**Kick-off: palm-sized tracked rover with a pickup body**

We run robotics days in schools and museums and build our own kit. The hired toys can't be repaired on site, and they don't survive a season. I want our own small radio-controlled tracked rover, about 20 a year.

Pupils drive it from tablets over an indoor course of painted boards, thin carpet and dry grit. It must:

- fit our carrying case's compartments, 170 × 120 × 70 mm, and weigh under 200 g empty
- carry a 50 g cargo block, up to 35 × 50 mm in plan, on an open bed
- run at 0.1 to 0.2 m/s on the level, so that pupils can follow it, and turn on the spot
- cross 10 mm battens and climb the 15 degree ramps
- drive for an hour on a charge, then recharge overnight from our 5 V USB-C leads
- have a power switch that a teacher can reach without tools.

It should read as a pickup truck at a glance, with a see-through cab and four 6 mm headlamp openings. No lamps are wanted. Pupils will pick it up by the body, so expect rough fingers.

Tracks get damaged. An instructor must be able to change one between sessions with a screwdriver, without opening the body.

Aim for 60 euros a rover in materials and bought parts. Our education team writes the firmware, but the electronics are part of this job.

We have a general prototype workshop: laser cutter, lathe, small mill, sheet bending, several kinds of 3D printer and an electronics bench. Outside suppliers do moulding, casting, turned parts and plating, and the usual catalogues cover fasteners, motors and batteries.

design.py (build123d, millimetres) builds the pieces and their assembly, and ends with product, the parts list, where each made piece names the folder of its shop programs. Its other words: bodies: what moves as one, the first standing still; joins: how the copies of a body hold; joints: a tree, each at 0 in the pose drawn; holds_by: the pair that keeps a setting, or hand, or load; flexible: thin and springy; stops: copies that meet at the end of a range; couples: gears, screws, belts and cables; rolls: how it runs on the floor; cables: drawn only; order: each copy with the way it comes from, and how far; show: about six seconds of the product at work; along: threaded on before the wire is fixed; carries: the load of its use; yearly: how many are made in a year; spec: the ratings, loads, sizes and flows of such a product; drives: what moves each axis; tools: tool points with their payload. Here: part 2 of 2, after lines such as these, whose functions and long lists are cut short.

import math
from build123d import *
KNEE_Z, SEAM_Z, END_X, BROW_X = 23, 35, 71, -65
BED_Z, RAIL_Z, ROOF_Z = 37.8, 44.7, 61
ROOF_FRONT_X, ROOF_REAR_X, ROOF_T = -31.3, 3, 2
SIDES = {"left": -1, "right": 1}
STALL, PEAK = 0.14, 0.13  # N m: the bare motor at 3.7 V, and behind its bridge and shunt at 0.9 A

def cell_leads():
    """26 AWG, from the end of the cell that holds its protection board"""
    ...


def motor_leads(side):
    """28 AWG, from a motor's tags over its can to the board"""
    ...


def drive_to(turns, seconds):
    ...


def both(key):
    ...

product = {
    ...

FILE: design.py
    "order": [
        {"put": ["Hull-1"]},
        {"put": ["Insert-1", "Insert-2"], "from": [0, -1, 0], "travel": 10},
        {"put": ["Insert-3", "Insert-4"], "from": [0, 1, 0], "travel": 10},
        {"put": ["Insert-5", "Insert-6"], "from": [0, 0, 1], "travel": 10},
        {"group": "controller", "steps": [
            {"put": ["Board-1"]},
            {"put": ["Cell socket-1", "Motor socket-1", "Motor socket-2"], "from": [0, 0, 1], "travel": 10},
            {"put": ["Charging socket-1"], "from": [0, 0, -1], "travel": 10},
            {"put": ["Power switch-1", "Switch slider-1"], "from": [0, 0, -1], "travel": 10}]},
        {"put": ["@controller"], "from": [0, 0, 1], "travel": 25},
        {"put": ["Board screw-1", "Board screw-2"], "from": [0, 0, 1], "travel": 25},
        *both("order"),
        {"put": ["Motor plug-1", "Motor plug-2"], "from": [0, 0, 1], "travel": 15},
        {"put": ["Motor cover-1"], "from": [0, 0, 1], "travel": 10},
        {"put": ["Cell-1"], "from": [0, 0, 1], "travel": 22},
        {"group": "cell cover", "steps": [{"put": ["Cell cover-1"]}, {"put": ["Cell pad-1"], "from": [0, 0, -1], "travel": 10}]},
        {"put": ["@cell cover"], "from": [0, 0, 1], "travel": 15},
        {"put": ["Board screw-3", "Board screw-4"], "from": [0, 0, 1], "travel": 20},
        {"put": ["Cell plug-1"], "from": [0, 0, 1], "travel": 15},
        {"put": ["Top-1"], "from": [0, 0, 1], "travel": 20},
        {"put": ["Top screw-1", "Top screw-2"], "from": [0, 0, 1], "travel": 15}],
    # Charge: USB-C 5 V in the belly -> charger, 0.26 A -> fuse -> cell, with the switch off; a lamp in the switch's well shows it.
    # Supply: cell 3.7 V, 1.9 A with both motors stalled -> cell plug -> fuse 2.5 A -> two transistors, which the switch turns off: the stop.
    # Motor rail 3.7 V, 1.8 A, clamped against motors that are turned by hand -> one bridge of four transistors a motor (0.9 A stalled, of 4 A)
    # -> left and right motor plug -> red and black lead -> motor tags.
    # 3.3 V, 0.1 A (0.35 A in bursts) by the second transistor and a low-dropout regulator -> radio module, which sets both bridges,
    # reads the cell's voltage and each motor's current, and is to cut a motor that stalls for 2 s and to hold each to 0.4 A in reverse. No brakes, no encoders.
    "cables": [*cell_leads(), *(lead for side in SIDES.values() for lead in motor_leads(side))],
    "show": [drive_to(1.5, 1.8), drive_to(-1, 2.8), drive_to(0, 1.4)],
    "tools": [{"on": "Top-1", "at": [(ROOF_REAR_X + END_X) / 2, 0, BED_Z], "payload_kg": 0.05}],
    "carries": [{"on": ["Top-1"], "newtons": 0.5}],
    "spec": {
        "size": [152, 106, 61], "grams": 190,
        "volts": 3.7, "watts": 2, "run_hours": 1,  # running; 7 W with both motors stalled
        "loads": [{"joint": f"{side} drive", "newton_metres": STALL} for side in SIDES]},
}
